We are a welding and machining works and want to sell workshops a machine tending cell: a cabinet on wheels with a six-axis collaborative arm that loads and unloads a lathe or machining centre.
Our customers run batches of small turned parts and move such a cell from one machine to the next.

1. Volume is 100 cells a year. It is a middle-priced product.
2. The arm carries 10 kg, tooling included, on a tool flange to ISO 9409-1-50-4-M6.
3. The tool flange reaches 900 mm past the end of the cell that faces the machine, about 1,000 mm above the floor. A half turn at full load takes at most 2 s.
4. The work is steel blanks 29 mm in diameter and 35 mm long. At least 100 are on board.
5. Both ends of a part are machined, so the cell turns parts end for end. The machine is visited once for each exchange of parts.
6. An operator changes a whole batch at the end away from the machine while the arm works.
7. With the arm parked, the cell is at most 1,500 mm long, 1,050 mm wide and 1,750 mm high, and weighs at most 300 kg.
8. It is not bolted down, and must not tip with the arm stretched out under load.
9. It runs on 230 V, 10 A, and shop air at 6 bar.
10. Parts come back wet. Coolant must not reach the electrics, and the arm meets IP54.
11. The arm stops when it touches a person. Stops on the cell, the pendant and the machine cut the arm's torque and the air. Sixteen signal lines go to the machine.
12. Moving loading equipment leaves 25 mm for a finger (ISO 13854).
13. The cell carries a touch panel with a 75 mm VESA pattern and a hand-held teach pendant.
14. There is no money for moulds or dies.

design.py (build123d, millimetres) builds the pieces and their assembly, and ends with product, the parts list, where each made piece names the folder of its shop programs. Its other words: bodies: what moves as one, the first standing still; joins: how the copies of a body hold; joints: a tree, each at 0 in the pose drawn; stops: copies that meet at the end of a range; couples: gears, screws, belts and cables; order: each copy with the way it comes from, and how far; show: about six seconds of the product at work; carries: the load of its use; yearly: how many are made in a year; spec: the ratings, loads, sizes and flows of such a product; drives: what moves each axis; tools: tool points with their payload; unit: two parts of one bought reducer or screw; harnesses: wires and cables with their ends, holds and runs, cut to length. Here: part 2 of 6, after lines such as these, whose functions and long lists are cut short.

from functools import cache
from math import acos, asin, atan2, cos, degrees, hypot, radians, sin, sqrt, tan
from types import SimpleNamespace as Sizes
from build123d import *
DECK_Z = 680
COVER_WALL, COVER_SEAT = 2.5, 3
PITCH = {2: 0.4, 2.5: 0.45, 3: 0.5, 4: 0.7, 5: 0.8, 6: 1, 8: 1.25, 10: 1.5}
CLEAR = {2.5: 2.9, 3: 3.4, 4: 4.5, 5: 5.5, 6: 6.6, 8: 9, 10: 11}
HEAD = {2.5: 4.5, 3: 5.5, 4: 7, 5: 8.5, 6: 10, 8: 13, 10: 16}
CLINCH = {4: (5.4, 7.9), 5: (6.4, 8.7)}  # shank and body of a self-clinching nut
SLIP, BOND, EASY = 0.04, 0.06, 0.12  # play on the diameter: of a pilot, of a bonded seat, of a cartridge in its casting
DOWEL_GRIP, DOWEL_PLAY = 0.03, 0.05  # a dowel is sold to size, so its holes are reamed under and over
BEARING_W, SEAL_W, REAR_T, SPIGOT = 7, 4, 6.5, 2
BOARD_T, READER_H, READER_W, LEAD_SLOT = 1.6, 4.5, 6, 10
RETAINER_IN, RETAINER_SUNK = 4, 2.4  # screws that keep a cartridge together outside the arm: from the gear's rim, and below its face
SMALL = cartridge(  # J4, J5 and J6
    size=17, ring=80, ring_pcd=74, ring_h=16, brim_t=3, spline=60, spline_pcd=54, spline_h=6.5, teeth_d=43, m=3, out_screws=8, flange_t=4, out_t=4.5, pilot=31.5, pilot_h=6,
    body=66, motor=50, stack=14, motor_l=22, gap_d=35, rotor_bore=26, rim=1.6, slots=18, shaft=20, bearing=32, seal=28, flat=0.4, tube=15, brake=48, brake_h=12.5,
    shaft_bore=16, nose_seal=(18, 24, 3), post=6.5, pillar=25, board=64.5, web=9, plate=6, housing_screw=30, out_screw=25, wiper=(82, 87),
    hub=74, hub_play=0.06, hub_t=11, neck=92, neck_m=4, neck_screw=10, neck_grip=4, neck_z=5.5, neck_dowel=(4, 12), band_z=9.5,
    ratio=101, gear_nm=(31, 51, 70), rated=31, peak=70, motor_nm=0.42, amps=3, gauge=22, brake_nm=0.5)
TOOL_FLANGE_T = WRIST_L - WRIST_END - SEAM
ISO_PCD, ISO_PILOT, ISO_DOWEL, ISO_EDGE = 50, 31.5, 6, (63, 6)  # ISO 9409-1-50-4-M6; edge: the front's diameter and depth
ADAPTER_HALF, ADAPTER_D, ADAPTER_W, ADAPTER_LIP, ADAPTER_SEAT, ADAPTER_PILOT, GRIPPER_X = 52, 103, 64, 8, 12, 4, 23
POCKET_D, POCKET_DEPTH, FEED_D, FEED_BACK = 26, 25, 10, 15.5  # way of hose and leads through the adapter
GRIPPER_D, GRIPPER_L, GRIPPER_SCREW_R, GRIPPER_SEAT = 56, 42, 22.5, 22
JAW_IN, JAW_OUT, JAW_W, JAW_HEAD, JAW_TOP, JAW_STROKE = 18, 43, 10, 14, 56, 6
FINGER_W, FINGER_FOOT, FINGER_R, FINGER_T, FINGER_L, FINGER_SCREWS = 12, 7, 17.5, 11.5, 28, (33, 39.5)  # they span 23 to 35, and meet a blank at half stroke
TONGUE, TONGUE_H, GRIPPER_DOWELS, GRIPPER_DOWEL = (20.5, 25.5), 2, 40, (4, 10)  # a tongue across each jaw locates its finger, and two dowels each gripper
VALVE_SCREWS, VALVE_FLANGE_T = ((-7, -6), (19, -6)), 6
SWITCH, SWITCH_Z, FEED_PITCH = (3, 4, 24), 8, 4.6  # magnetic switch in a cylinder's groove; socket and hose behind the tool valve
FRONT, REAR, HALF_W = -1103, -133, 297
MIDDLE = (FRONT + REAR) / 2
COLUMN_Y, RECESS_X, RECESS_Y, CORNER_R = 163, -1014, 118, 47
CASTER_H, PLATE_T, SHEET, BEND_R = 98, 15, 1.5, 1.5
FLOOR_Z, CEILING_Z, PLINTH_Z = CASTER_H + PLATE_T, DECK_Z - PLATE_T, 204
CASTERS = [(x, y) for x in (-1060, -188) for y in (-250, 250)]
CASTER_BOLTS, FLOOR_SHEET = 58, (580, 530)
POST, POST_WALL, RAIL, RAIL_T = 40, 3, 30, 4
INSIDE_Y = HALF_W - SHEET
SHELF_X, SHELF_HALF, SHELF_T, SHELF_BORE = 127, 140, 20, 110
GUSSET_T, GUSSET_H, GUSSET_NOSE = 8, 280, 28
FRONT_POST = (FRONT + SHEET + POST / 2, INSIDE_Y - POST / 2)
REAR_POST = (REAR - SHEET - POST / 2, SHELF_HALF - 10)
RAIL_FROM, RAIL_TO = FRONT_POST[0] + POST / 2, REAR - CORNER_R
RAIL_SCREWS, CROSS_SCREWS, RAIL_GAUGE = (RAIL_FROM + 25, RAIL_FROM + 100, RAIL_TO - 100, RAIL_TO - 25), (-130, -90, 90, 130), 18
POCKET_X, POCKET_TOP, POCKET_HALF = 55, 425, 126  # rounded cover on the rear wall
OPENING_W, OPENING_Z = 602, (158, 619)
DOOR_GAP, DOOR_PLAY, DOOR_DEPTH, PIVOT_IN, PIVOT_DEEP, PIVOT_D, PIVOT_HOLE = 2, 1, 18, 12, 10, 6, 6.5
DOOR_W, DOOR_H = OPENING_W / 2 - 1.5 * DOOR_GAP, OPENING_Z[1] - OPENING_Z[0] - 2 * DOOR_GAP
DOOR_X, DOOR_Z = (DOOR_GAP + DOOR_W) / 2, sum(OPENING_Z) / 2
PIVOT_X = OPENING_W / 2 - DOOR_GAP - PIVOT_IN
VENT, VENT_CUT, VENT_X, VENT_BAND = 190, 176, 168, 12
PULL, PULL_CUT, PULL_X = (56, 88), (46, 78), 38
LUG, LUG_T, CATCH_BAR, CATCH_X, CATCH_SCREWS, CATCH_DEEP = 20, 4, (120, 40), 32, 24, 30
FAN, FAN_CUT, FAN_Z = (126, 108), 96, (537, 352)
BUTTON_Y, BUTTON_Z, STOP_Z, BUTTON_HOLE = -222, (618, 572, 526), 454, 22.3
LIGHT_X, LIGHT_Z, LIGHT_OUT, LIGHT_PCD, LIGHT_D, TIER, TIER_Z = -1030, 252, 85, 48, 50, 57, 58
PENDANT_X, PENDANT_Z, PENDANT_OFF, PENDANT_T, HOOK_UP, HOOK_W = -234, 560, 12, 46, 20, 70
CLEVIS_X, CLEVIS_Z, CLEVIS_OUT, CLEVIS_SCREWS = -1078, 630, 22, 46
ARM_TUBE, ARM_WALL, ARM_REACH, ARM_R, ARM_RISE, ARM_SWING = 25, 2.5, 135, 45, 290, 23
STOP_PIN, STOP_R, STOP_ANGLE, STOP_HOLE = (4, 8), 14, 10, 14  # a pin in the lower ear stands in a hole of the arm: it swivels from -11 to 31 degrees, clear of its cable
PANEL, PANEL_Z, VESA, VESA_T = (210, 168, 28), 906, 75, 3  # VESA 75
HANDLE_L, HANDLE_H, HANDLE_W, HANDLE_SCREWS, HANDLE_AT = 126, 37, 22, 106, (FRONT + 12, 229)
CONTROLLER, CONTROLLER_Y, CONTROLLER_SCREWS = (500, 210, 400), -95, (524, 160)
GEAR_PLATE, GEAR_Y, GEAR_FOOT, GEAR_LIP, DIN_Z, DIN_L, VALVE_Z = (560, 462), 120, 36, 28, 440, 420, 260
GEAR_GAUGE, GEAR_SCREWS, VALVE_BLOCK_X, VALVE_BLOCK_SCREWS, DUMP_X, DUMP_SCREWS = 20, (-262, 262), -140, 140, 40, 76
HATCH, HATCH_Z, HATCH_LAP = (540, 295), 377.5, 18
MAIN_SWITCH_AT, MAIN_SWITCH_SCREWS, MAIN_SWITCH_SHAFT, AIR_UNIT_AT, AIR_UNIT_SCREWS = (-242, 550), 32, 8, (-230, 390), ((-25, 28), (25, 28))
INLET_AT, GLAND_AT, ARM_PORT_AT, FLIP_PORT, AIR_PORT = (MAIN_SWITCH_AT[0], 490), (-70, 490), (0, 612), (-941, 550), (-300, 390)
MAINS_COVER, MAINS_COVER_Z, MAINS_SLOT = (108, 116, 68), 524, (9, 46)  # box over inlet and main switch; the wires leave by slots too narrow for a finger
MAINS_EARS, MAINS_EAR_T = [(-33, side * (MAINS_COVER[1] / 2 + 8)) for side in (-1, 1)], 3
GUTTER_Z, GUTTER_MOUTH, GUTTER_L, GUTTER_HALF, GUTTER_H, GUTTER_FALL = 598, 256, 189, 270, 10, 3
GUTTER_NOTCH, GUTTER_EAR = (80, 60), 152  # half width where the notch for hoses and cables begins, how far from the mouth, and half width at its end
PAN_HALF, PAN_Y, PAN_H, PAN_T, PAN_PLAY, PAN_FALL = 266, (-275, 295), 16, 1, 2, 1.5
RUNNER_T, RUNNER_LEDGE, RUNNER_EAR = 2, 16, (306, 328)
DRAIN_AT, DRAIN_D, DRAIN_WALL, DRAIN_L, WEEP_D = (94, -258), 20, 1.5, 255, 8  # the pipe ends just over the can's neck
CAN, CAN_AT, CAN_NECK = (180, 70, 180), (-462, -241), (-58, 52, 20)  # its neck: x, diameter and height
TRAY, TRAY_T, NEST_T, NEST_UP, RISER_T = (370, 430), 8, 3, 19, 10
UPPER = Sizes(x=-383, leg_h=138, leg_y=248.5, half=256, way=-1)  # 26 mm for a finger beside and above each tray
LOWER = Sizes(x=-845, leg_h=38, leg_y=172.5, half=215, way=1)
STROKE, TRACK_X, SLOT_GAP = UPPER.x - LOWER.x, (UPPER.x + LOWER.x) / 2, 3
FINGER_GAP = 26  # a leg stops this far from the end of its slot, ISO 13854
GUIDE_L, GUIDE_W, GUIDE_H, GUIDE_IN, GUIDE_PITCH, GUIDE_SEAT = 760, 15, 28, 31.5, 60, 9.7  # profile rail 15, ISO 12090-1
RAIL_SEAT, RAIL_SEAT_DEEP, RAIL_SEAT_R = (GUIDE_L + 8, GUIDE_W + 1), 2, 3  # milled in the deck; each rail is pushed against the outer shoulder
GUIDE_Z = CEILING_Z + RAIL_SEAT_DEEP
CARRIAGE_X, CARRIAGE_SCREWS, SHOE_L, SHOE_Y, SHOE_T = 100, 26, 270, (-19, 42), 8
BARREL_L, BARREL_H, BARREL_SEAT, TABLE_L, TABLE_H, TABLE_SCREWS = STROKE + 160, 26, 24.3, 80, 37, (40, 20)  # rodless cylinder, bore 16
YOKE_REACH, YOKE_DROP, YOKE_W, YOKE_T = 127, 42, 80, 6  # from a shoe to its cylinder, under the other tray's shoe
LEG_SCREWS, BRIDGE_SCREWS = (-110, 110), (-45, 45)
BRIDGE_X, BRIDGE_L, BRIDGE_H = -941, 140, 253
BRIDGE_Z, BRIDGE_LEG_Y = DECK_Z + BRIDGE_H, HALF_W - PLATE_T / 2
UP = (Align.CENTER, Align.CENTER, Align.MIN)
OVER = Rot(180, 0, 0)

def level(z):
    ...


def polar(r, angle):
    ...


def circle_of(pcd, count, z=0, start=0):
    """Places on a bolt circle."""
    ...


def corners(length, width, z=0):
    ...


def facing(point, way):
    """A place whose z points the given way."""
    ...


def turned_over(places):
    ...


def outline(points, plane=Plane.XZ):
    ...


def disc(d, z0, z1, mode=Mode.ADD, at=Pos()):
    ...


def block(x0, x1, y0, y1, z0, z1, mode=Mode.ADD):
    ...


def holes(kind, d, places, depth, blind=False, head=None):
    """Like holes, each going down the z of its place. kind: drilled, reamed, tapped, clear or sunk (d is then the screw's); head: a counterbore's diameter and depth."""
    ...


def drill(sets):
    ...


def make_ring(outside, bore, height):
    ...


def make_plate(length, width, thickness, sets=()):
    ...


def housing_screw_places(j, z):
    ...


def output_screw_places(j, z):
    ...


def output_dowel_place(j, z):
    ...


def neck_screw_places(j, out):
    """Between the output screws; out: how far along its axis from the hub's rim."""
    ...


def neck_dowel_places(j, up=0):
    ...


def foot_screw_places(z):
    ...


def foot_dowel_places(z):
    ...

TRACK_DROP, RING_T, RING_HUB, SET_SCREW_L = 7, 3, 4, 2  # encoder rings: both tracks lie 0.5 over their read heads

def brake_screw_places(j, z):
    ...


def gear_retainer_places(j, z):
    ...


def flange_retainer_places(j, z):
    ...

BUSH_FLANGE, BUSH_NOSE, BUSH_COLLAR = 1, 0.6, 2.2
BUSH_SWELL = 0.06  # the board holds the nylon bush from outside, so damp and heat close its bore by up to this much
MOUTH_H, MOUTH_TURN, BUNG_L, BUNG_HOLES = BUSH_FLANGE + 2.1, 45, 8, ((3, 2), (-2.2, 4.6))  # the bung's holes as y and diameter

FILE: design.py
def tail_bush_profile(j):
    """The tube's rear bearing, which keeps its encoder ring true to the read heads. It is bonded in the board, and centres that before its screws are tightened."""
    sleeve, collar, back, nose = j.tube / 2 + 1 - BOND / 2, j.tube / 2 + BUSH_COLLAR, j.tube_z - BUSH_FLANGE, j.board_z + BUSH_NOSE
    bore = (j.tube_end + BUSH_SWELL) / 2
    return [(bore, back), (collar, back, 0.2), (collar, j.tube_z), (sleeve, j.tube_z), (sleeve, nose, 0.2), (bore, nose, 0.2)]


def make_cable_mouth(j):
    """Stands still on the tail bush and hides the turning tube's edge; the harness is tied to its post."""
    lip, top = j.tube_bore / 2 - 0.3, j.tube_z - MOUTH_H
    with BuildPart() as mouth:
        disc(j.tube + 2 * BUSH_COLLAR, top, j.tube_z - BUSH_FLANGE)
        disc(2 * lip, top, j.tube_z, Mode.SUBTRACT)
        fillet(mouth.edges().filter_by(GeomType.CIRCLE).group_by(SortBy.RADIUS)[0], 1)
        with Locations(Rot(0, 0, MOUTH_TURN)):
            block(lip + 0.2, lip + 3.2, -2, 2, top + 1, top - j.post)
            block(lip + 0.2, lip + 4, -3, 3, top - j.post + 1.2, top - j.post)
    return mouth.part


def make_bung(bore, passages):
    """One shuts J6's tube, level with the floor of the tool flange's recess, and lets leads and hose turn; the other grips the leads in the adapter, just behind the valve."""
    with BuildPart() as bung:
        disc(bore + 0.8, 0, -BUNG_L)
        for y, d in passages:
            disc(d, 0, -BUNG_L, Mode.SUBTRACT, Pos(0, y))
    return bung.part


def hub_profile(j):
    edge, top = (j.hub - j.hub_play) / 2, j.out_z + j.hub_t
    return [(j.pilot / 2, j.out_z, 0.5), (edge, j.out_z, 0.5), (edge, top, 0.8), (j.pilot / 2, top, 1)]


def hub_holes(j, thickness):
    top = j.out_z + thickness
    return [holes("clear", j.m, output_screw_places(j, top), thickness, head=(HEAD[j.m] + 0.5, thickness - j.plate)), holes("reamed", j.m + DOWEL_PLAY, output_dowel_place(j, top), thickness)]


def hub_neck_holes(j):
    return [holes("reamed", j.neck_dowel[0] - DOWEL_GRIP, neck_dowel_places(j), j.hub_t), holes("tapped", j.neck_m, neck_screw_places(j, 1), j.neck_screw - j.neck_grip + 1 + 1.6 * PITCH[j.neck_m], blind=True)]


def make_coupling_hub(j):
    with BuildPart() as hub:
        revolve(outline(hub_profile(j)))
        drill(hub_holes(j, j.hub_t) + hub_neck_holes(j))
    return hub.part


def tool_flange_profile():
    low, top = SMALL.out_z, SMALL.out_z + TOOL_FLANGE_T
    edge, step = ISO_EDGE[0] / 2, top - ISO_EDGE[1]
    return [(SMALL.pilot / 2, low, 0.5), (44, low, 0.3), (44, step, 1), (edge, step), (edge, top, 0.5), (ISO_PILOT / 2, top, 0.5)]


def tool_flange_holes():
    top = SMALL.out_z + TOOL_FLANGE_T
    return hub_holes(SMALL, TOOL_FLANGE_T) + [holes("tapped", 6, circle_of(ISO_PCD, 4, top, 45), TOOL_FLANGE_T), holes("reamed", ISO_DOWEL + 0.01, circle_of(ISO_PCD, 1, top), TOOL_FLANGE_T)]


def make_tool_flange():
    with BuildPart() as flange:
        revolve(outline(tool_flange_profile()))
        drill(tool_flange_holes())
    return flange.part


BOARD_NOTCH = (7, 12)  # deep and wide, for the motor's and the brake's leads


def reader_places(j):
    """Under the board, in its frame: one over the motor's ring, and two across the output's, whose mean is free of its run-out."""
    return [Pos(*polar(j.reader_r[ring], angle), 0) * OVER for ring, angle in ((0, 140), (1, 90), (1, 270))]


BUS_SIGNALS, TOOL_NETS = ["CAN_H", "CAN_L", "STO_A", "STO_B"], ["TOOL_48V", "GND", "CAN_H", "CAN_L"]


def bus_nets(j, feed="+48V"):
    """The pins of the bus that goes to a cartridge: two heavy contacts a pole, or four light ones in the wrist."""
    count = 4 if j is SMALL else 2
    return [feed] * count + ["GND"] * count + BUS_SIGNALS


def socket_spots(j):
    """Middle and angle of the board's sockets: from the base, onward, motor, brake and, in the wrist, tool."""
    bus, edge = 20 if j is SMALL else j.tube / 2 + 17, j.board / 2 - BOARD_NOTCH[0]
    return {"J1": (0, bus, 0), "J2": (0, -bus, 0), "J3": (edge - (4.5 if j is SMALL else 8), 0, 90), "J4": (10 - edge, 0, 90), "J5": (13, 0, 90)}


def make_drive_board(j):
    with BuildPart() as board:
        with BuildSketch():
            Circle(j.board / 2)
            Circle(j.tube / 2 + 1, mode=Mode.SUBTRACT)
            with PolarLocations(j.board / 2, 2):
                RectangleRounded(2 * BOARD_NOTCH[0], BOARD_NOTCH[1], 1, mode=Mode.SUBTRACT)
            with PolarLocations(j.pillar_pcd / 2, 4, 45):
                Circle(1.6, mode=Mode.SUBTRACT)
        extrude(amount=BOARD_T)
    return board.part


def flatted_bore(j):
    with BuildSketch() as sketch:
        Circle(j.tail / 2)
        Rectangle(j.tail + 1, j.tail - 2 * j.flat, mode=Mode.INTERSECT)
    extrude(sketch.sketch, amount=100, both=True, mode=Mode.SUBTRACT)


def make_flexspline(j):
    cup, boss, top = j.teeth_d / 2, j.spline / 2 + 2, j.spline_top - 0.5
    with BuildPart() as hat:
        revolve(outline([(boss, j.flange_t), (j.ring / 2, j.flange_t), (j.ring / 2, j.ring_z), (cup, j.ring_z), (cup, top), (cup - 0.8, top), (cup - 0.8, j.ring_z - 0.8), (boss, j.ring_z - 0.8)]))
        drill([holes("clear", j.m, housing_screw_places(j, j.ring_z), j.brim_t), holes("clear", 3, gear_retainer_places(j, j.ring_z), j.brim_t)])
    return hat.part


def raceway(j, side):
    """One ring's half of the crossed rollers' track, from the bottom up."""
    r, z = j.spline / 2 + 1.5 + 0.1 * side, j.ring_z + j.ring_h / 2
    return [(r, z - 2), (r + 2, z), (r, z + 2)]


def make_outer_ring(j):
    track = raceway(j, 1)
    with BuildPart() as ring:
        revolve(outline([(track[0][0], j.ring_z), *track, (track[0][0], j.ring_top), (j.ring / 2, j.ring_top), (j.ring / 2, j.ring_z)]))
        drill([holes("clear", j.m, housing_screw_places(j, j.ring_top), j.ring_h), holes("clear", 3, gear_retainer_places(j, j.ring_top), j.ring_h, head=(6, RETAINER_SUNK))])
    return ring.part


def inner_ring_holes(j):
    return [holes("tapped", j.m, output_screw_places(j, j.spline_z), 7 + j.m)]


def make_inner_ring(j):
    track, bore = raceway(j, -1), j.teeth_d / 2 + 1.5
    with BuildPart() as ring:
        revolve(outline([(track[0][0], j.ring_z + 1), *track, (track[0][0], j.spline_z), (bore, j.spline_z), (bore, j.ring_z + 1)]))
        drill(inner_ring_holes(j))
    return ring.part


def circular_spline_holes(j):
    return [holes("tapped", 3, flange_retainer_places(j, j.spline_top), j.spline_h)]


def make_circular_spline(j):
    with BuildPart() as ring:
        disc(j.spline - SLIP, j.spline_z, j.spline_top)
        Hole(j.teeth_d / 2 + 0.1)
        drill([holes("clear", j.m, output_screw_places(j, j.spline_top), j.spline_h), holes("reamed", j.m + DOWEL_PLAY, output_dowel_place(j, j.spline_top), 5)])
        drill(circular_spline_holes(j))
    return ring.part


def make_wave_generator(j):
    r, top = j.teeth_d / 2 - 0.9, j.spline_top - 0.5
    with BuildPart() as cam:
        revolve(outline([(0, j.spline_z), (r, j.spline_z), (r, top), (r - 1, top), (r - 1, top - 1), (r - 4, top - 1), (r - 4, top), (0, top)]))
        flatted_bore(j)
    return cam.part


def make_bearing_ring(j, side):
    r, seat, z = j.shaft / 2 + 2 + 0.025 * side, (j.bearing if side > 0 else j.shaft) / 2, BEARING_W / 2
    with BuildPart() as ring:
        revolve(outline([(seat, 0), (r, 0), (r, z - 1.5), (r + 1.5, z), (r, z + 1.5), (r, BEARING_W), (seat, BEARING_W)]))
    return ring.part


def make_stator(j):
    with BuildPart() as stack:
        with BuildSketch(Plane.XY.offset(-j.overhang)):
            Circle(j.motor / 2)
            Circle(j.gap_d / 2, mode=Mode.SUBTRACT)
            with PolarLocations(j.gap_d / 2, j.slots):
                Rectangle(3, 1.5, mode=Mode.SUBTRACT)
        extrude(amount=-j.stack)
    return stack.part


def make_end_winding(j, leads=False):
    with BuildPart() as winding:
        disc(j.motor - 2 * j.rim, 0, j.overhang)
        Hole(j.gap_d / 2 + 1)
        if leads:  # potted boot that takes the leads out through the carrier's slot
            block(j.motor / 2 - 4, j.lead_r + 2.5, -3.8, 3.8, 0, j.overhang - 0.5)
    return winding.part


def make_brake_body(j):
    top, low = j.brake_z, j.brake_z - j.brake_h
    bore, pocket = j.tail / 2 + 3.5, j.brake_pcd / 2 - 3.5
    with BuildPart() as body:
        revolve(outline([(bore, top), (j.brake / 2, top), (j.brake / 2, low, 0.5), (bore, low), (bore, top - 4.7), (pocket, top - 4.7), (pocket, top - 1.8), (bore, top - 1.8)]))
        drill([holes("clear", 3, brake_screw_places(j, low), j.brake_h, head=(6, j.brake_h - 7))])
    return body.part


def make_brake_disc(j):
    with BuildPart() as rotor:
        disc(j.tail + 5, j.brake_z, j.encoder_z)
        disc(j.brake_pcd - 8, j.brake_z - 2, j.brake_z - 4.5)
        flatted_bore(j)
    return rotor.part


def set_screw_places(j):
    """The tips of the rings' set screws: on a flat of the motor shaft, and on the tube."""
    return [facing((0, r, z), (0, 1, 0)) for r, z in (((j.tail - SLIP) / 2 - j.flat, j.encoder_z - RING_T / 2), ((j.tube_end - SLIP) / 2, j.encoder_z - TRACK_DROP - RING_HUB / 2))]


def ring_holes(j, k):
    at, rim = set_screw_places(j)[k], (j.reader_r[0] + 3, j.shaft / 2 - 1)[k]
    return [holes("tapped", 2, [at * level(rim - at.position.Y)], rim - at.position.Y + 0.1)]


def make_motor_ring(j):
    z, r = j.encoder_z, j.reader_r[0]
    with BuildPart() as ring:
        revolve(outline([(0, z), (r + 3, z), (r + 3, z - TRACK_DROP), (r - 3, z - TRACK_DROP), (r - 3, z - RING_T), (0, z - RING_T)]))
        flatted_bore(j)
        drill(ring_holes(j, 0))
    return ring.part


def make_output_ring(j):
    z, bore, hub, rim = j.encoder_z - TRACK_DROP, j.tube_end / 2, j.shaft / 2 - 1, j.shaft / 2 + 5
    with BuildPart() as ring:
        revolve(outline([(bore, z + RING_T, 0.2), (rim, z + RING_T), (rim, z), (hub, z), (hub, z - RING_HUB), (bore, z - RING_HUB)]))
        drill(ring_holes(j, 1))
    return ring.part


def make_shaft_seal(d, outside, width):
    lip, case = d / 2, outside / 2
    with BuildPart() as seal:
        revolve(outline([(lip + 1, 0), (case, 0), (case, width), (case - 1, width), (case - 1, 1), (lip + 1.8, 1), (lip + 1, width - 0.5), (lip, width - 0.8), (lip, width - 1.3)]))
    return seal.part


# ================================================================ Tool
GRIPPER_FACES = [Plane((side * GRIPPER_X, 0, GRIPPER_X - ADAPTER_HALF), (-1, 0, -side), (side, 0, -1)).location for side in (-1, 1)]
AT_VALVE = Plane((-GRIPPER_X, -ADAPTER_W / 2, GRIPPER_X - ADAPTER_HALF), (-1, 0, 1), (0, -1, 0)).location
ADAPTER_OUTLINE = [(-ADAPTER_HALF, 0), (-ADAPTER_HALF, -ADAPTER_LIP), (ADAPTER_LIP - ADAPTER_HALF, -ADAPTER_LIP), (-2, 2 - ADAPTER_HALF), (2, 2 - ADAPTER_HALF),
                   (ADAPTER_HALF - ADAPTER_LIP, -ADAPTER_LIP), (ADAPTER_HALF, -ADAPTER_LIP), (ADAPTER_HALF, 0)]


def gripper_screw_places(z):
    return circle_of(2 * GRIPPER_SCREW_R, 2, z, 90)


def gripper_dowel_places(z):
    return circle_of(GRIPPER_DOWELS, 2, z, 135)


def gripper_seat_holes(faces):
    return [holes("tapped", 4, [face * p for face in faces for p in gripper_screw_places(0)], 9.5, blind=True),
            holes("reamed", GRIPPER_DOWEL[0] - DOWEL_GRIP, [face * p for face in faces for p in gripper_dowel_places(0)], 6.5, blind=True)]


def adapter_holes():
    """From below, from above, in each sloping face, and in the near side."""
    return Sizes(
        below=[holes("clear", 6, turned_over(circle_of(ISO_PCD, 4, -ADAPTER_HALF)), ADAPTER_HALF, head=(11, ADAPTER_HALF - ADAPTER_SEAT))],
        above=[holes("reamed", ISO_DOWEL - DOWEL_GRIP, circle_of(ISO_PCD, 1, 0, 135), 6, blind=True)],
        slopes=gripper_seat_holes(GRIPPER_FACES),
        side=[holes("tapped", 3, [AT_VALVE * Pos(x, y, 0) for x, y in VALVE_SCREWS], 7.5, blind=True), holes("drilled", FEED_D, [AT_VALVE * Pos(0, -FEED_BACK, 0)], ADAPTER_W / 2, blind=True)])


def make_tool_adapter():
    with BuildPart() as adapter:
        extrude(outline(ADAPTER_OUTLINE), amount=ADAPTER_W / 2, both=True)
        disc(ADAPTER_D, 0, -ADAPTER_HALF, Mode.INTERSECT)
        revolve(outline([(0, 0), ((ISO_PILOT - SLIP) / 2, 0), ((ISO_PILOT - SLIP) / 2, ADAPTER_PILOT, 0.5), (0, ADAPTER_PILOT)]))
        disc(POCKET_D, ADAPTER_PILOT, -POCKET_DEPTH, Mode.SUBTRACT)
        drill([h for sets in vars(adapter_holes()).values() for h in sets])
    return adapter.part


def jaw_section(play):
    w, low = JAW_W / 2 + play, GRIPPER_L - 8 - play
    return [(-w - 2, low), (w + 2, low), (w + 2, low + 3 + 2 * play), (w, low + 3 + 2 * play), (w, JAW_TOP), (-w, JAW_TOP), (-w, low + 3 + 2 * play), (-w - 2, low + 3 + 2 * play)]


def make_gripper_body():
    with BuildPart() as body:
        revolve(outline([(0, 0), (GRIPPER_D / 2, 0, 1), (GRIPPER_D / 2, GRIPPER_L, 1), (0, GRIPPER_L)]))
        for angle in (0, 120, 240):
            extrude(Rot(0, 0, angle) * outline(jaw_section(0.04), Plane.YZ.offset(JAW_IN - JAW_STROKE)), amount=GRIPPER_D, dir=(*polar(1, angle), 0), mode=Mode.SUBTRACT)
        with PolarLocations(GRIPPER_D / 2, 6, 40):  # grooves for the jaw switches
            Box(2 * SWITCH[0], SWITCH[1], GRIPPER_L, align=UP, mode=Mode.SUBTRACT)
        disc(18, GRIPPER_L, GRIPPER_L + 1.5)
        drill([holes("clear", 4, gripper_screw_places(GRIPPER_L), GRIPPER_L, head=(7.6, GRIPPER_L - GRIPPER_SEAT)),
               holes("reamed", GRIPPER_DOWEL[0] + SLIP, turned_over(gripper_dowel_places(0)), 5, blind=True)])
    return body.part


def jaw_holes():
    return [holes("tapped", 3, [Pos(r, 0, JAW_TOP) for r in FINGER_SCREWS], 7)]


def make_gripper_jaw():
    with BuildPart() as jaw:
        extrude(outline(jaw_section(0), Plane.YZ.offset(JAW_IN)), amount=JAW_OUT - JAW_IN, dir=(1, 0, 0))
        extrude(outline([(JAW_IN, -JAW_HEAD / 2, 2), (JAW_OUT, -JAW_HEAD / 2, 2), (JAW_OUT, JAW_HEAD / 2, 2), (JAW_IN, JAW_HEAD / 2, 2)], Plane.XY.offset(JAW_TOP)),
                amount=JAW_TOP - GRIPPER_L - 2, dir=(0, 0, -1))
        block(TONGUE[0] + SLIP / 2, TONGUE[1] - SLIP / 2, -JAW_W / 2, JAW_W / 2, JAW_TOP, JAW_TOP + TONGUE_H)
        drill(jaw_holes())
    return jaw.part


FINGER_ROOT_R = 2
FINGER_GROOVE, FINGER_ROOT = [(r, TONGUE_H + FINGER_ROOT_R + 0.2) for r in TONGUE], (FINGER_R + FINGER_T - 1, FINGER_FOOT)
FINGER_OUTLINE = [(FINGER_R, 0), (TONGUE[0], 0), *FINGER_GROOVE, (TONGUE[1], 0), (JAW_OUT + 1, 0), (JAW_OUT + 1, FINGER_FOOT), FINGER_ROOT, (FINGER_ROOT[0], FINGER_L, 2), (FINGER_R, FINGER_L, 1)]


def finger_holes():
    return [holes("clear", 3, [Pos(r, 0, FINGER_FOOT) for r in FINGER_SCREWS], FINGER_FOOT)]


def make_finger():
    with BuildPart() as finger:
        extrude(outline(FINGER_OUTLINE), amount=FINGER_W / 2, both=True)
        for x, z in (*FINGER_GROOVE, FINGER_ROOT):
            fillet(finger.edges().filter_by(Axis.Y).sort_by_distance((x, 0, z))[0], FINGER_ROOT_R)
        drill(finger_holes())
    return finger.part


VALVE_SOCKET = Pos(FEED_PITCH / 2, -FEED_BACK) * OVER * Rot(0, 0, 90)


def make_tool_valve():
    with BuildPart() as valve:
        block(-14, 13, -11, 17, 0, 24)
        chamfer(valve.edges(), 1)
        extrude(outline([(-11, 3), (-11, -23), (8, -23), (24, -9), (24, 3)], Plane.XY), amount=VALVE_FLANGE_T, dir=(0, 0, 1))
        with Locations(VALVE_SOCKET):  # Molex PicoBlade, 4 poles
            block(-3.3, 3.3, -1.7, 1.7, -3, 0, Mode.SUBTRACT)
        drill([holes("clear", 3, [Pos(x, y, 24) for x, y in VALVE_SCREWS], 24, head=(6, 24 - VALVE_FLANGE_T))])
    return valve.part


# ================================================================ Cabinet
def wall_path(side):
    """The cabinet's outer face in plan, from the recess round one side to the rear post: x, y and the bend's inner radius."""
    points = [(RECESS_X + SHEET, RECESS_Y - 20, 0), (RECESS_X + SHEET, RECESS_Y, BEND_R), (FRONT, COLUMN_Y, BEND_R), (FRONT, HALF_W, BEND_R),
              (REAR, HALF_W, CORNER_R - SHEET), (REAR, SHELF_HALF, 0)]
    return [(x, side * y, r) for x, y, r in (points if side < 0 else points[::-1])]


def turns(path):
    """The angle through which a path turns at each inner point; positive to the left."""
    headings = [degrees(atan2(b[1] - a[1], b[0] - a[0])) for a, b in zip(path, path[1:])]
    return [(b - a + 180) % 360 - 180 for a, b in zip(headings, headings[1:])]


def bent_strip(path, thickness, plane):
    """The section of sheet that lies to the left of the path."""
    points, angles = [Vector(x, y) for x, y, _ in path], turns(path)
    lefts = [Vector(0, 0, 1).cross(b - a).normalized() for a, b in zip(points, points[1:])]
    mitres = [lefts[0], *[(a + b) / (1 + a.dot(b)) for a, b in zip(lefts, lefts[1:])], lefts[-1]]
    inner = [p + m * thickness for p, m in zip(points, mitres)]
    with BuildSketch(plane) as sketch:
        with BuildLine():
            Polyline(points + inner[::-1], close=True)
        make_face()
        for k, angle in enumerate(angles, 1):
            for corner, outside in ((points[k], angle > 0), (inner[k], angle < 0)):
                fillet(sketch.vertices().sort_by_distance(corner)[0], path[k][2] + thickness * outside)
    return sketch.sketch


def floor_plan():
    half = [(RECESS_X, RECESS_Y), (FRONT, COLUMN_Y), (FRONT, HALF_W), (REAR, HALF_W)]
    with BuildSketch() as sketch:
        Polygon([(x, -y) for x, y in half] + half[::-1], align=None)
        fillet(sketch.vertices().filter_by_position(Axis.X, FRONT, RECESS_X), BEND_R + SHEET)
        fillet(sketch.vertices().group_by(Axis.X)[-1], CORNER_R)
    return sketch.sketch


CASTER_SCREWS = [Pos(x, y) * p for x, y in CASTERS for p in corners(CASTER_BOLTS, CASTER_BOLTS)]
CONTROLLER_FEET = [Pos(MIDDLE, CONTROLLER_Y) * p for p in corners(*CONTROLLER_SCREWS)]
WEEPS = [Pos(MIDDLE + side * VENT_X, WEEP_D - INSIDE_Y, PLATE_T) for side in (-1, 1)]
GEAR_FEET = [Pos(MIDDLE + x, GEAR_Y - GEAR_GAUGE) for x in GEAR_SCREWS]
DECK_SCREWS = [Pos(x, side * (INSIDE_Y - RAIL_GAUGE)) for side in (-1, 1) for x in RAIL_SCREWS] + [Pos(REAR_POST[0] - POST / 2 - RAIL_GAUGE, y) for y in CROSS_SCREWS]
STATIONS = (UPPER, LOWER)
GUIDES = [Pos(TRACK_X, side * (s.leg_y - GUIDE_IN)) * OVER for s in STATIONS for side in (-1, 1)]
BARRELS = [Pos(TRACK_X, s.way * (s.leg_y - GUIDE_IN - YOKE_REACH)) * OVER for s in STATIONS]
GUIDE_SPOTS, BARREL_SPOTS = [Pos(GUIDE_PITCH * k, 0) for k in range(-6, 7)], corners(BARREL_L - 7, 30)
FRAME_EARTH, DECK_EARTH = Pos(-270, 130), Pos(-240, 30) * OVER
LEG_FEET = [Pos(BRIDGE_X + x, side * BRIDGE_LEG_Y) for side in (-1, 1) for x in BRIDGE_SCREWS]
PUSH_HANDLES = [Pos(HANDLE_AT[0], side * HANDLE_AT[1]) * Rot(0, 0, 90) for side in (-1, 1)]
HANDLE_FEET = [Pos(side * HANDLE_SCREWS / 2, 0) for side in (-1, 1)]


def bottom_plate_holes():
    return [holes("tapped", 6, [p * level(PLATE_T) for p in CASTER_SCREWS + CONTROLLER_FEET + GEAR_FEET], PLATE_T), holes("tapped", 4, [FRAME_EARTH * level(PLATE_T)], 8, blind=True),
            holes("drilled", WEEP_D, WEEPS, PLATE_T)]


def make_bottom_plate():
    with BuildPart() as plate:
        with BuildSketch():
            add(floor_plan())
            with Locations((MIDDLE, 0)):
                RectangleRounded(480, 450, 30, mode=Mode.SUBTRACT)
        extrude(amount=PLATE_T)
        drill(bottom_plate_holes())
    return plate.part


def deck_holes():
    return [holes("tapped", 6, turned_over(DECK_SCREWS), 10, blind=True), holes("sunk", 6, turned_over(LEG_FEET), PLATE_T),
            holes("tapped", 6, turned_over([at * p for at in PUSH_HANDLES for p in HANDLE_FEET]), PLATE_T),
            holes("tapped", 4, [level(RAIL_SEAT_DEEP) * at * p for at in GUIDES for p in GUIDE_SPOTS] + [DECK_EARTH], 8, blind=True),
            holes("tapped", 3, [at * p for at in BARRELS for p in BARREL_SPOTS], 7.5, blind=True)]


RAIL_SEATS = [(TRACK_X, side * (s.leg_y - GUIDE_IN - (RAIL_SEAT[1] - GUIDE_W) / 2)) for s in STATIONS for side in (-1, 1)]


def make_deck():
    with BuildPart() as deck:
        with BuildSketch():
            add(floor_plan())
            with Locations(*[(TRACK_X, side * s.leg_y) for s in STATIONS for side in (-1, 1)]):
                RectangleRounded(STROKE + TRAY[0] + 2 * FINGER_GAP, PLATE_T + 2 * SLOT_GAP, SLOT_GAP, mode=Mode.SUBTRACT)
        extrude(amount=PLATE_T)
        with BuildSketch():
            with Locations(*RAIL_SEATS):
                RectangleRounded(*RAIL_SEAT, RAIL_SEAT_R)
        extrude(amount=RAIL_SEAT_DEEP, mode=Mode.SUBTRACT)
        drill(deck_holes())
    return deck.part


def make_floor():
    with BuildPart() as floor:
        with BuildSketch():
            with Locations((MIDDLE, 0)):
                RectangleRounded(*FLOOR_SHEET, 5)
            with Locations(*CONTROLLER_FEET, *GEAR_FEET):
                Circle(CLEAR[6] / 2, mode=Mode.SUBTRACT)
        extrude(amount=SHEET)
    return floor.part


PANEL_CABLE_D = 14


def panel_post_holes():
    face = [facing((CLEVIS_X - FRONT_POST[0], -POST / 2, CLEVIS_Z - FLOOR_Z + z), (0, -1, 0)) for z in (0, -CLEVIS_SCREWS / 2 - 2, CLEVIS_SCREWS / 2 + 2)]
    return [holes("drilled", PANEL_CABLE_D, face[:1], POST), holes("clear", 5, face[1:], POST_WALL)]


def make_post(sets=()):
    with BuildPart() as post:
        with BuildSketch():
            RectangleRounded(POST, POST, POST_WALL + 1)
            RectangleRounded(POST - 2 * POST_WALL, POST - 2 * POST_WALL, 1, mode=Mode.SUBTRACT)
        extrude(amount=CEILING_Z - FLOOR_Z)
        drill(sets)
    return post.part


def rail_holes(spots):
    return [holes("clear", 6, [Pos(x, RAIL_GAUGE, RAIL_T) for x in spots], RAIL_T)]


RAIL_L, RAIL_MIDDLE, CROSS_RAIL_L = RAIL_TO - RAIL_FROM, (RAIL_TO + RAIL_FROM) / 2, 2 * REAR_POST[1] + POST  # the cross rail ends short of the slots
RAIL_SPOTS = [x - RAIL_MIDDLE for x in RAIL_SCREWS]


def make_rail(length, spots):
    with BuildPart() as rail:
        extrude(outline([(0, 0), (RAIL, 0), (RAIL, RAIL_T), (RAIL_T, RAIL_T), (RAIL_T, RAIL), (0, RAIL)], Plane.YZ), amount=length / 2, both=True)
        drill(rail_holes(spots))
    return rail.part


def channel(y0, y1, height, radius):
    return [(y0, height, 0), (y0, 0, radius), (y1, 0, radius), (y1, height, 0)]


def under_gutter(x):
    return x, (x - GUTTER_MOUTH) * tan(radians(GUTTER_FALL))


GUTTER_PATH, PAN_PATH = channel(-GUTTER_HALF, GUTTER_HALF, GUTTER_H, BEND_R), channel(*PAN_Y, PAN_H, PAN_T)
NOTCH_OUTLINE = [GUTTER_NOTCH, (GUTTER_EAR, GUTTER_L - 10), (GUTTER_EAR, GUTTER_L + 1)]
NOTCH_OUTLINE += [(-y, along) for y, along in NOTCH_OUTLINE[::-1]]
GUTTER_END, PAN_SIDE = (GUTTER_HALF - GUTTER_EAR, GUTTER_H, SHEET), (PAN_Y[1] - PAN_Y[0], PAN_H, PAN_T)
RUNNER_X, PAN_DROP, DRAIN_BORE = PAN_HALF + PAN_PLAY, PAN_H + PAN_PLAY, DRAIN_D - 2 * DRAIN_WALL
RUNNER_HALF = INSIDE_Y / cos(radians(PAN_FALL))
RUNNER_PATH = [(*under_gutter(RUNNER_EAR[1]), 0), (*under_gutter(RUNNER_X), RUNNER_T), (RUNNER_X, -PAN_DROP, RUNNER_T), (RUNNER_X - RUNNER_LEDGE, -PAN_DROP, 0)]


def make_gutter():
    """Lies under one end of the slots, shoes and yokes; its mouth, at z = 0, is open over the pan."""
    with BuildPart() as gutter:
        extrude(bent_strip(GUTTER_PATH, SHEET, Plane.XY), amount=GUTTER_L, dir=(0, 0, 1))
        extrude(outline(NOTCH_OUTLINE), amount=GUTTER_H, both=True, mode=Mode.SUBTRACT)
    return gutter.part


def make_pan_runner():
    """Carries a gutter and one side of the pan; its two ears reach the skins beside the door opening."""
    with BuildPart() as runner:
        extrude(bent_strip(RUNNER_PATH, RUNNER_T, Plane.XY), amount=RUNNER_HALF, both=True)
        for side in (-1, 1):
            block(0, RUNNER_EAR[0], -2 * PAN_DROP, PAN_DROP, side * GUTTER_HALF, side * HALF_W, Mode.SUBTRACT)
    return runner.part


def make_drip_pan():
    """Its sides and drain are welded on tight; pushed home, it meets the far skin."""
    with BuildPart() as pan:
        extrude(bent_strip(PAN_PATH, PAN_T, Plane.XY), amount=PAN_HALF - PAN_T, both=True)
        drill([holes("drilled", DRAIN_BORE, [facing((DRAIN_AT[1], 0, DRAIN_AT[0]), (0, -1, 0))], PAN_T)])
    return pan.part


def make_drain_pipe():
    return make_ring(DRAIN_D, DRAIN_BORE, DRAIN_L)

def make_strainer():
    r = DRAIN_BORE / 2 - 0.25
    with BuildPart() as thimble:
        revolve(outline([(r - 0.8, -10), (r, -10), (r, 0), (r + 4, 0), (r + 4, 24), (0, 24), (0, 23.2), (r + 3.2, 23.2), (r + 3.2, 0.8), (r - 0.8, 0.8)]))
        with Locations(level(0.8)):
            with PolarLocations(r + 4, 20):
                Box(3, 1.5, 20, align=UP, mode=Mode.SUBTRACT)
    return thimble.part


def make_coolant_can():
    x, d, height = CAN_NECK
    with BuildPart() as can:
        for wall, mode in ((0, Mode.ADD), (1.5, Mode.SUBTRACT)):
            with BuildSketch(Plane.XY.offset(wall)):
                RectangleRounded(CAN[0] - 2 * wall, CAN[1] - 2 * wall, 12 - wall)
            extrude(amount=CAN[2] - 2 * wall, mode=mode)
        disc(d, CAN[2], CAN[2] + height, at=Pos(x, 0))
        disc(d - 4, CAN[2] - 2, CAN[2] + height, Mode.SUBTRACT, Pos(x, 0))
    return can.part


def make_gusset():
    reach = SHELF_X - REAR + SHEET
    with BuildPart() as gusset:
        with BuildSketch():
            Polygon((0, 0), (0, -GUSSET_H), (10, -GUSSET_H), (reach, -GUSSET_NOSE), (reach, 0), align=None)
        extrude(amount=GUSSET_T)
    return gusset.part


# Between the gussets, a cover shuts in the arm's cables and the opening under its foot
DUCT_X, DUCT_Z, DUCT_FLANGE, DUCT_GAUGE, DUCT_HALF, DUCT_SCREWS = 62, 590, 22, 13, SHELF_HALF - GUSSET_T - 1, (-95, 95)
DUCT_PATH = [(DUCT_X + DUCT_FLANGE, DECK_Z - SHELF_T, 0), (DUCT_X, DECK_Z - SHELF_T, BEND_R), (DUCT_X, DUCT_Z, BEND_R), (REAR, DUCT_Z, BEND_R), (REAR, DUCT_Z - DUCT_FLANGE, 0)]
DUCT_HOLES = [(DUCT_X + DUCT_GAUGE, DECK_Z - SHELF_T), (REAR, DUCT_Z - DUCT_GAUGE)]


def make_cable_cover():
    with BuildPart() as cover:
        extrude(bent_strip(DUCT_PATH, SHEET, Plane.XY), amount=DUCT_HALF, both=True)
        drill([holes("clear", 6, [facing((*spot, z), way) for spot, way in zip(DUCT_HOLES, ((0, 1, 0), (-1, 0, 0))) for z in DUCT_SCREWS], SHEET)])
    return cover.part


def overhang_holes():
    return [holes("tapped", 10, foot_screw_places(SHELF_T), SHELF_T), holes("reamed", 6 - DOWEL_GRIP, foot_dowel_places(SHELF_T), SHELF_T),
            holes("tapped", 5, turned_over([Pos(DUCT_X + DUCT_GAUGE, y) for y in DUCT_SCREWS]), 9, blind=True)]


def make_overhang():
    with BuildPart() as plate:
        block(REAR, SHELF_X, -SHELF_HALF, SHELF_HALF, 0, SHELF_T)
        fillet(plate.edges().filter_by(Axis.Z).group_by(Axis.X)[-1], 2)
        Hole(SHELF_BORE / 2)
        drill(overhang_holes())
    return plate.part


GROMMET_HOLE, GLAND_D, UNION_D = 20, 16, 12
HATCH_SPOTS = [(x * (HATCH[0] + HATCH_LAP) / 2, z * (HATCH[1] + HATCH_LAP) / 2) for x in (-1, 0, 1) for z in (-1, 0, 1) if x or z]
SKIN_NUTS = [(MIDDLE + x, HATCH_Z + z) for x, z in HATCH_SPOTS] + [(AIR_UNIT_AT[0] + x, AIR_UNIT_AT[1] + z) for x, z in AIR_UNIT_SCREWS]
GEAR_Z = FLOOR_Z + SHEET
ROOF_SPOTS = [(MIDDLE + x, GEAR_Z + GEAR_PLATE[1] - GEAR_GAUGE) for x in GEAR_SCREWS]
AT_LIGHT = Plane((LIGHT_X, -HALF_W, LIGHT_Z), (1, 0, 0), (0, -1, 0)).location


def wall_holes(side):
    """x, z and diameter of the round holes in a side skin."""
    if side > 0:
        switch = [(MAIN_SWITCH_AT[0] + way * MAIN_SWITCH_SCREWS / 2, MAIN_SWITCH_AT[1], CLEAR[4] if way else MAIN_SWITCH_SHAFT + 2) for way in (-1, 0, 1)]
        switch += [(MAIN_SWITCH_AT[0] + x, MAINS_COVER_Z + z, CLEAR[4]) for x, z in MAINS_EARS]
        return switch + [(*spot, d) for spots, d in (((FLIP_PORT, AIR_PORT), GROMMET_HOLE), (SKIN_NUTS, CLINCH[4][0]), (ROOF_SPOTS, CLEAR[4])) for spot in spots]
    light = [(LIGHT_X + p.position.X, LIGHT_Z + p.position.Y, CLEAR[4]) for p in circle_of(LIGHT_PCD, 4)]
    clevis = [(CLEVIS_X, CLEVIS_Z + way * (CLEVIS_SCREWS / 2 + 2), CLEAR[6]) for way in (-1, 1)]
    return [(LIGHT_X, LIGHT_Z, 16), *light, (CLEVIS_X, CLEVIS_Z, PANEL_CABLE_D + 2), *clevis]


def make_wall(side, z0, z1):
    """A skin or its plinth: column, side and rounded rear corner in one piece."""
    with BuildPart() as wall:
        extrude(bent_strip(wall_path(side), SHEET, Plane.XY.offset(z0)), amount=z1 - z0, dir=(0, 0, 1))
        if side < 0:
            block(MIDDLE - OPENING_W / 2, MIDDLE + OPENING_W / 2, -HALF_W - 1, 0, *OPENING_Z, Mode.SUBTRACT)
        if z0 >= PLINTH_Z:
            drill([holes("drilled", d, [facing((x, side * HALF_W, z), (0, side, 0))], SHEET) for x, z, d in wall_holes(side)])
        if z0 >= PLINTH_Z and side > 0:
            with Locations((MIDDLE, HALF_W, HATCH_Z)):
                Box(HATCH[0], 10, HATCH[1], mode=Mode.SUBTRACT)
            with Locations((INLET_AT[0], HALF_W, INLET_AT[1])):
                Box(INLET_CUT[0], 10, INLET_CUT[1], mode=Mode.SUBTRACT)
        if z0 >= PLINTH_Z and side < 0:
            drill([holes("drilled", BUTTON_HOLE, [facing((FRONT, BUTTON_Y, z), (-1, 0, 0)) for z in (*BUTTON_Z, STOP_Z)], SHEET)])
    return wall.part


def make_hatch():
    with BuildPart() as hatch:
        with BuildSketch():
            RectangleRounded(HATCH[0] + 2 * HATCH_LAP, HATCH[1] + 2 * HATCH_LAP, 6)
            with Locations(*HATCH_SPOTS):
                Circle(CLEAR[4] / 2, mode=Mode.SUBTRACT)
        extrude(amount=SHEET)
    return hatch.part


def make_recess_panel(z0, z1):
    with BuildPart() as panel:
        block(1 - RECESS_Y, RECESS_Y - 1, z0, z1, 0, SHEET)
        with Locations(*[(0, z) for z in FAN_Z]):
            Box(FAN_CUT, FAN_CUT, 10, mode=Mode.SUBTRACT)
    return panel.part


INLET_CUT, INLET_PINS = (27.5, 20), {"L": (-7, -2), "PE": (0, 2), "N": (7, -2)}  # IEC 60320 C14: snap-in cut-out, and contacts as seen from outside


def make_mains_cover():
    """Shuts in all that stays live with the main switch off. Its rim lies on z = 0, and each ear holds a nut."""
    (width, height, depth), tip = MAINS_COVER, MAINS_EARS[1][1] + 8
    web = [(tip, 0), (tip, MAINS_EAR_T), (tip - 20, MAINS_EAR_T + 20)]
    with BuildPart() as cover:
        with BuildSketch():
            with Locations((MAINS_EARS[0][0], 0)):
                SlotCenterToCenter(2 * MAINS_EARS[1][1], 14, rotation=90)
        extrude(amount=depth)
        extrude(outline(web + [(-y, z) for y, z in web[::-1]], Plane.YZ), amount=width, both=True, mode=Mode.INTERSECT)
        for wall, mode in ((0, Mode.ADD), (COVER_WALL, Mode.SUBTRACT)):
            with BuildSketch():
                RectangleRounded(width - 2 * wall, height - 2 * wall, 6 - wall)
            extrude(amount=depth - wall, mode=mode)
        with Locations(*[(-width / 2, z - MAINS_COVER_Z) for _, z in (MAIN_SWITCH_AT, INLET_AT)]):
            Box(10, *MAINS_SLOT, align=UP, mode=Mode.SUBTRACT)
        with BuildSketch(Plane.XY.offset(MAINS_EAR_T)):
            with Locations(*MAINS_EARS):
                RegularPolygon(3.65, 6, major_radius=False)
        extrude(amount=depth, mode=Mode.SUBTRACT)
        drill([holes("clear", 4, [Pos(x, y, MAINS_EAR_T) for x, y in MAINS_EARS], MAINS_EAR_T)])
    return cover.part


def make_rear_panel():
    with BuildPart() as panel:
        with BuildSketch():
            with Locations((0, (FLOOR_Z + CEILING_Z) / 2)):
                Rectangle(2 * (SHELF_HALF - GUSSET_T), CEILING_Z - FLOOR_Z)
            with Locations(GLAND_AT):
                Circle(GLAND_D / 2 + 0.2, mode=Mode.SUBTRACT)
            with Locations(ARM_PORT_AT):
                Circle(UNION_D / 2 + 0.2, mode=Mode.SUBTRACT)
            with Locations(*ARM_PORTS[::2]):
                Circle(GROMMET_HOLE / 2, mode=Mode.SUBTRACT)
            with Locations(*[(y, DUCT_Z - DUCT_GAUGE) for y in DUCT_SCREWS]):
                Circle(CLINCH[5][0] / 2, mode=Mode.SUBTRACT)
        extrude(amount=SHEET)
    return panel.part


ARM_PORTS = [(ARM_PORT_AT[0] + y, ARM_PORT_AT[1]) for y in (-40, 0, 40)]
POCKET_PATH = [(0, FLOOR_Z, 0), (POCKET_X, FLOOR_Z, CORNER_R - SHEET), (POCKET_X, POCKET_TOP, 0)]


def make_rear_cover():
    with BuildPart() as cover:
        extrude(bent_strip(POCKET_PATH, SHEET, Plane.XY), amount=2 * POCKET_HALF, dir=(0, 0, 1))
    return cover.part


def make_rear_cheek():
    with BuildPart() as cheek:
        block(0, POCKET_X, FLOOR_Z, POCKET_TOP, 0, SHEET)
        fillet(cheek.edges().filter_by(Axis.Z).sort_by_distance((POCKET_X, FLOOR_Z, 0))[0], CORNER_R)
    return cheek.part


def make_door():
    """A pan, outer face on z = 0, hinged at +x; the same piece hangs on either side."""
    edge = BEND_R + SHEET
    with BuildPart() as door:
        for plane, half, length in ((Plane.XZ, DOOR_W / 2, DOOR_H), (Plane.YZ, DOOR_H / 2, DOOR_W)):
            pan = [(-half, DOOR_DEPTH, 0), (-half, 0, BEND_R), (half, 0, BEND_R), (half, DOOR_DEPTH, 0)]
            extrude(bent_strip(pan, SHEET, plane), amount=length / 2 - edge - 1, both=True)
        with Locations((VENT_X - DOOR_X, 0)):
            Box(VENT_CUT, VENT_CUT, 10, mode=Mode.SUBTRACT)
        with Locations((PULL_X - DOOR_X, 0)):
            Box(*PULL_CUT, 10, mode=Mode.SUBTRACT)
        disc(PIVOT_HOLE, -DOOR_H, DOOR_H, Mode.SUBTRACT, facing((PIVOT_X - DOOR_X, 0, PIVOT_DEEP), (0, 1, 0)))
    return door.part


def pivot_lug_holes():
    return [holes("reamed", PIVOT_D - DOWEL_GRIP, [Pos(0, PIVOT_DEEP - SHEET - LUG / 2, LUG_T)], LUG_T)]


CATCH_SPOTS = [Pos(side * CATCH_X + x, CATCH_DEEP - CATCH_BAR[1] / 2) for side in (-1, 1) for x in (-CATCH_SCREWS / 2, CATCH_SCREWS / 2)]


def catch_bar_holes():
    return [holes("tapped", 3, [p * level(LUG_T) for p in CATCH_SPOTS], LUG_T)]


def make_door_catch():
    with BuildPart() as catch:
        block(-18, 18, DOOR_DEPTH + 2, CATCH_BAR[1], -6, 0)
        block(-8, 8, 0, CATCH_BAR[1], -17, -5)
        drill([holes("clear", 3, [Pos(x, CATCH_DEEP) for x in (-CATCH_SCREWS / 2, CATCH_SCREWS / 2)], 6)])
    return catch.part


HOOK_T, HOOK_L, HOOK_LEAN = 3, 60, 35  # a slanting tongue, down which the pendant slides against the wall
HOOK_PATH = [(0, -40, 0), (0, 0, HOOK_T), (*polar(HOOK_L, 90 + HOOK_LEAN), 0)]


def make_pendant_hook():
    with BuildPart() as hook:
        extrude(bent_strip(HOOK_PATH, HOOK_T, Plane.XY), amount=HOOK_W, dir=(0, 0, 1))
    return hook.part


CLEVIS_BACK, CLEVIS_EAR, CLEVIS_W, CLEVIS_CORNER, PIVOT_SHIM = 5, 5, 24, 6, 0.5
CLEVIS_GAP, CLEVIS_HALF, CLEVIS_TIP = ARM_TUBE / 2 + PIVOT_SHIM, CLEVIS_SCREWS / 2 + 8, CLEVIS_OUT + 9
CLEVIS_OUTLINE = [(-CLEVIS_HALF, 0), (CLEVIS_HALF, 0), (CLEVIS_HALF, CLEVIS_BACK), (CLEVIS_GAP + CLEVIS_EAR, CLEVIS_BACK), (CLEVIS_GAP + CLEVIS_EAR, CLEVIS_TIP), (CLEVIS_GAP, CLEVIS_TIP), (CLEVIS_GAP, CLEVIS_BACK)]
LOWER_TIP = CLEVIS_OUT + STOP_R + 5
CLEVIS_OUTLINE += [(-y, LOWER_TIP if z == CLEVIS_TIP else z) for y, z in CLEVIS_OUTLINE[:1:-1]]
CLEVIS_STOP = Pos(0, -CLEVIS_GAP - CLEVIS_EAR, CLEVIS_OUT) * Rot(0, STOP_ANGLE, 0) * facing((0, 0, STOP_R), (0, -1, 0))
CLEVIS_SPOTS = [Pos(0, way * (CLEVIS_SCREWS / 2 + 2), CLEVIS_BACK) for way in (-1, 1)]
CLEVIS_PIVOTS = [facing((0, way * (CLEVIS_GAP + CLEVIS_EAR), CLEVIS_OUT), (0, way, 0)) for way in (-1, 1)]


def clevis_holes():
    return [holes("clear", 5, CLEVIS_SPOTS, CLEVIS_BACK), holes("drilled", PANEL_CABLE_D + 0.5, [level(CLEVIS_BACK)], CLEVIS_BACK), holes("clear", 5, CLEVIS_PIVOTS, CLEVIS_EAR),
            holes("reamed", STOP_PIN[0] - DOWEL_GRIP, [CLEVIS_STOP], CLEVIS_EAR)]


def make_clevis():
    with BuildPart() as clevis:
        extrude(outline(CLEVIS_OUTLINE, Plane.YZ), amount=CLEVIS_W / 2, both=True)
        fillet(clevis.edges().filter_by(Axis.Z).group_by(Axis.Z)[0], CLEVIS_CORNER)
        drill(clevis_holes())
    return clevis.part


ARM_TAIL = 10


def panel_arm_holes():
    return [holes("clear", 5, [facing((0, 0, way * ARM_TUBE / 2), (0, 0, way)) for way in (-1, 1)], ARM_WALL),
            holes("drilled", STOP_HOLE, [Pos(STOP_R, 0, -ARM_TUBE / 2) * OVER], ARM_WALL)]


def make_panel_arm():
    with BuildPart() as arm:
        with BuildLine(Plane.XZ):
            FilletPolyline((-ARM_TAIL, 0), (ARM_REACH, 0), (ARM_REACH, ARM_RISE), radius=ARM_R)
        with BuildSketch(Plane.YZ.offset(-ARM_TAIL)):
            RectangleRounded(ARM_TUBE, ARM_TUBE, ARM_WALL + 1.5)
            RectangleRounded(ARM_TUBE - 2 * ARM_WALL, ARM_TUBE - 2 * ARM_WALL, 1.5, mode=Mode.SUBTRACT)
        sweep()
        drill(panel_arm_holes())
    return arm.part


def make_tube_insert():
    """Lines the mouth where the touch panel's cable leaves the arm"""
    with BuildPart() as insert:
        for side, r, depth in ((ARM_TUBE, ARM_WALL + 1.5, 1.5), (ARM_TUBE - 2 * ARM_WALL - BOND, 1.5, -10)):
            with BuildSketch():
                RectangleRounded(side, side, r)
            extrude(amount=depth)
        Hole(8)
    return insert.part


def make_panel_plate():
    with BuildPart() as plate:
        with BuildSketch():
            RectangleRounded(VESA + 20, VESA + 20, 8)
            with GridLocations(VESA, VESA, 2, 2):
                Circle(CLEAR[4] / 2, mode=Mode.SUBTRACT)
        extrude(amount=VESA_T)
    return plate.part


GEAR_T = 2
GEAR_ROOF = INSIDE_Y - GEAR_Y - GEAR_T  # the roof covers the terminals and stays the plate to the skin
GEAR_PATH = [(-GEAR_FOOT, 0, 0), (0, 0, GEAR_T), (0, GEAR_PLATE[1], GEAR_T), (GEAR_ROOF, GEAR_PLATE[1], GEAR_T), (GEAR_ROOF, GEAR_PLATE[1] - GEAR_LIP, 0)]
GEAR_SPOTS = Sizes(rail=[(-195, DIN_Z), (195, DIN_Z)], earth=[(250, 470), (225, 400), (85, 335), (262, 160), (266, 550)],  # x from the middle, z
                   valves=[(x + side * pitch / 2, VALVE_Z) for x, pitch in ((VALVE_BLOCK_X, VALVE_BLOCK_SCREWS), (DUMP_X, DUMP_SCREWS)) for side in (-1, 1)])


def gear_plate_holes():
    face = [facing((-GEAR_T, z - GEAR_Z, x + GEAR_PLATE[0] / 2), (-1, 0, 0)) for spots in vars(GEAR_SPOTS).values() for x, z in spots]
    lip = [facing((GEAR_ROOF + GEAR_T, z - GEAR_Z, x - MIDDLE + GEAR_PLATE[0] / 2), (1, 0, 0)) for x, z in ROOF_SPOTS]
    return [holes("drilled", CLINCH[4][0], face + lip, GEAR_T)]


def make_electrical_plate():
    with BuildPart() as plate:
        extrude(bent_strip(GEAR_PATH, GEAR_T, Plane.XY), amount=GEAR_PLATE[0], dir=(0, 0, 1))
        drill(gear_plate_holes() + [holes("clear", 6, [facing((-GEAR_GAUGE, 0, x + GEAR_PLATE[0] / 2), (0, -1, 0)) for x in GEAR_SCREWS], GEAR_T)])
    return plate.part


# ================================================================ Trays and flip station
def leg_holes(height, spots, top=0, across=PLATE_T / 2):
    """Threads in the lower and upper edges of a leg that lies flat."""
    return [holes("tapped", 6, [facing((x, -height / 2, PLATE_T / 2), (0, -1, 0)) for x in spots] + [facing((x, height / 2 - top, across), (0, 1, 0)) for x in spots], 17, blind=True)]


def make_leg(length, height, spots):
    return make_plate(length, height, PLATE_T, leg_holes(height, spots))


def tray_leg_h(station):
    return DECK_Z + station.leg_h - GUIDE_Z + GUIDE_H


def make_tray_leg(station):
    height = tray_leg_h(station)
    with BuildPart() as leg:
        Box(SHOE_L, height, PLATE_T, align=UP)
        block(-TRAY[0] / 2, TRAY[0] / 2, GUIDE_H + SLOT_GAP - height / 2, height / 2, 0, PLATE_T)
        drill(leg_holes(height, LEG_SCREWS))
    return leg.part


CARRIAGE_SPOTS = [Pos(side * CARRIAGE_X, 0) * p for side in (-1, 1) for p in corners(CARRIAGE_SCREWS, CARRIAGE_SCREWS)]
SHOE_SPOTS, YOKE_SPOTS = [Pos(x, GUIDE_IN) for x in LEG_SCREWS], circle_of(YOKE_W - 24, 2)
SHOE_SPACER_T = YOKE_DROP - GUIDE_H - SHOE_T


def shoe_holes():
    return [holes("sunk", 4, turned_over(CARRIAGE_SPOTS), SHOE_T), holes("sunk", 6, turned_over(SHOE_SPOTS), SHOE_T), holes("tapped", 5, turned_over(YOKE_SPOTS), SHOE_T)]


def make_shoe():
    """Hangs under two carriages and carries a leg; the rail runs over y = 0."""
    with BuildPart() as shoe:
        block(-SHOE_L / 2, SHOE_L / 2, *SHOE_Y, 0, SHOE_T)
        drill(shoe_holes())
    return shoe.part
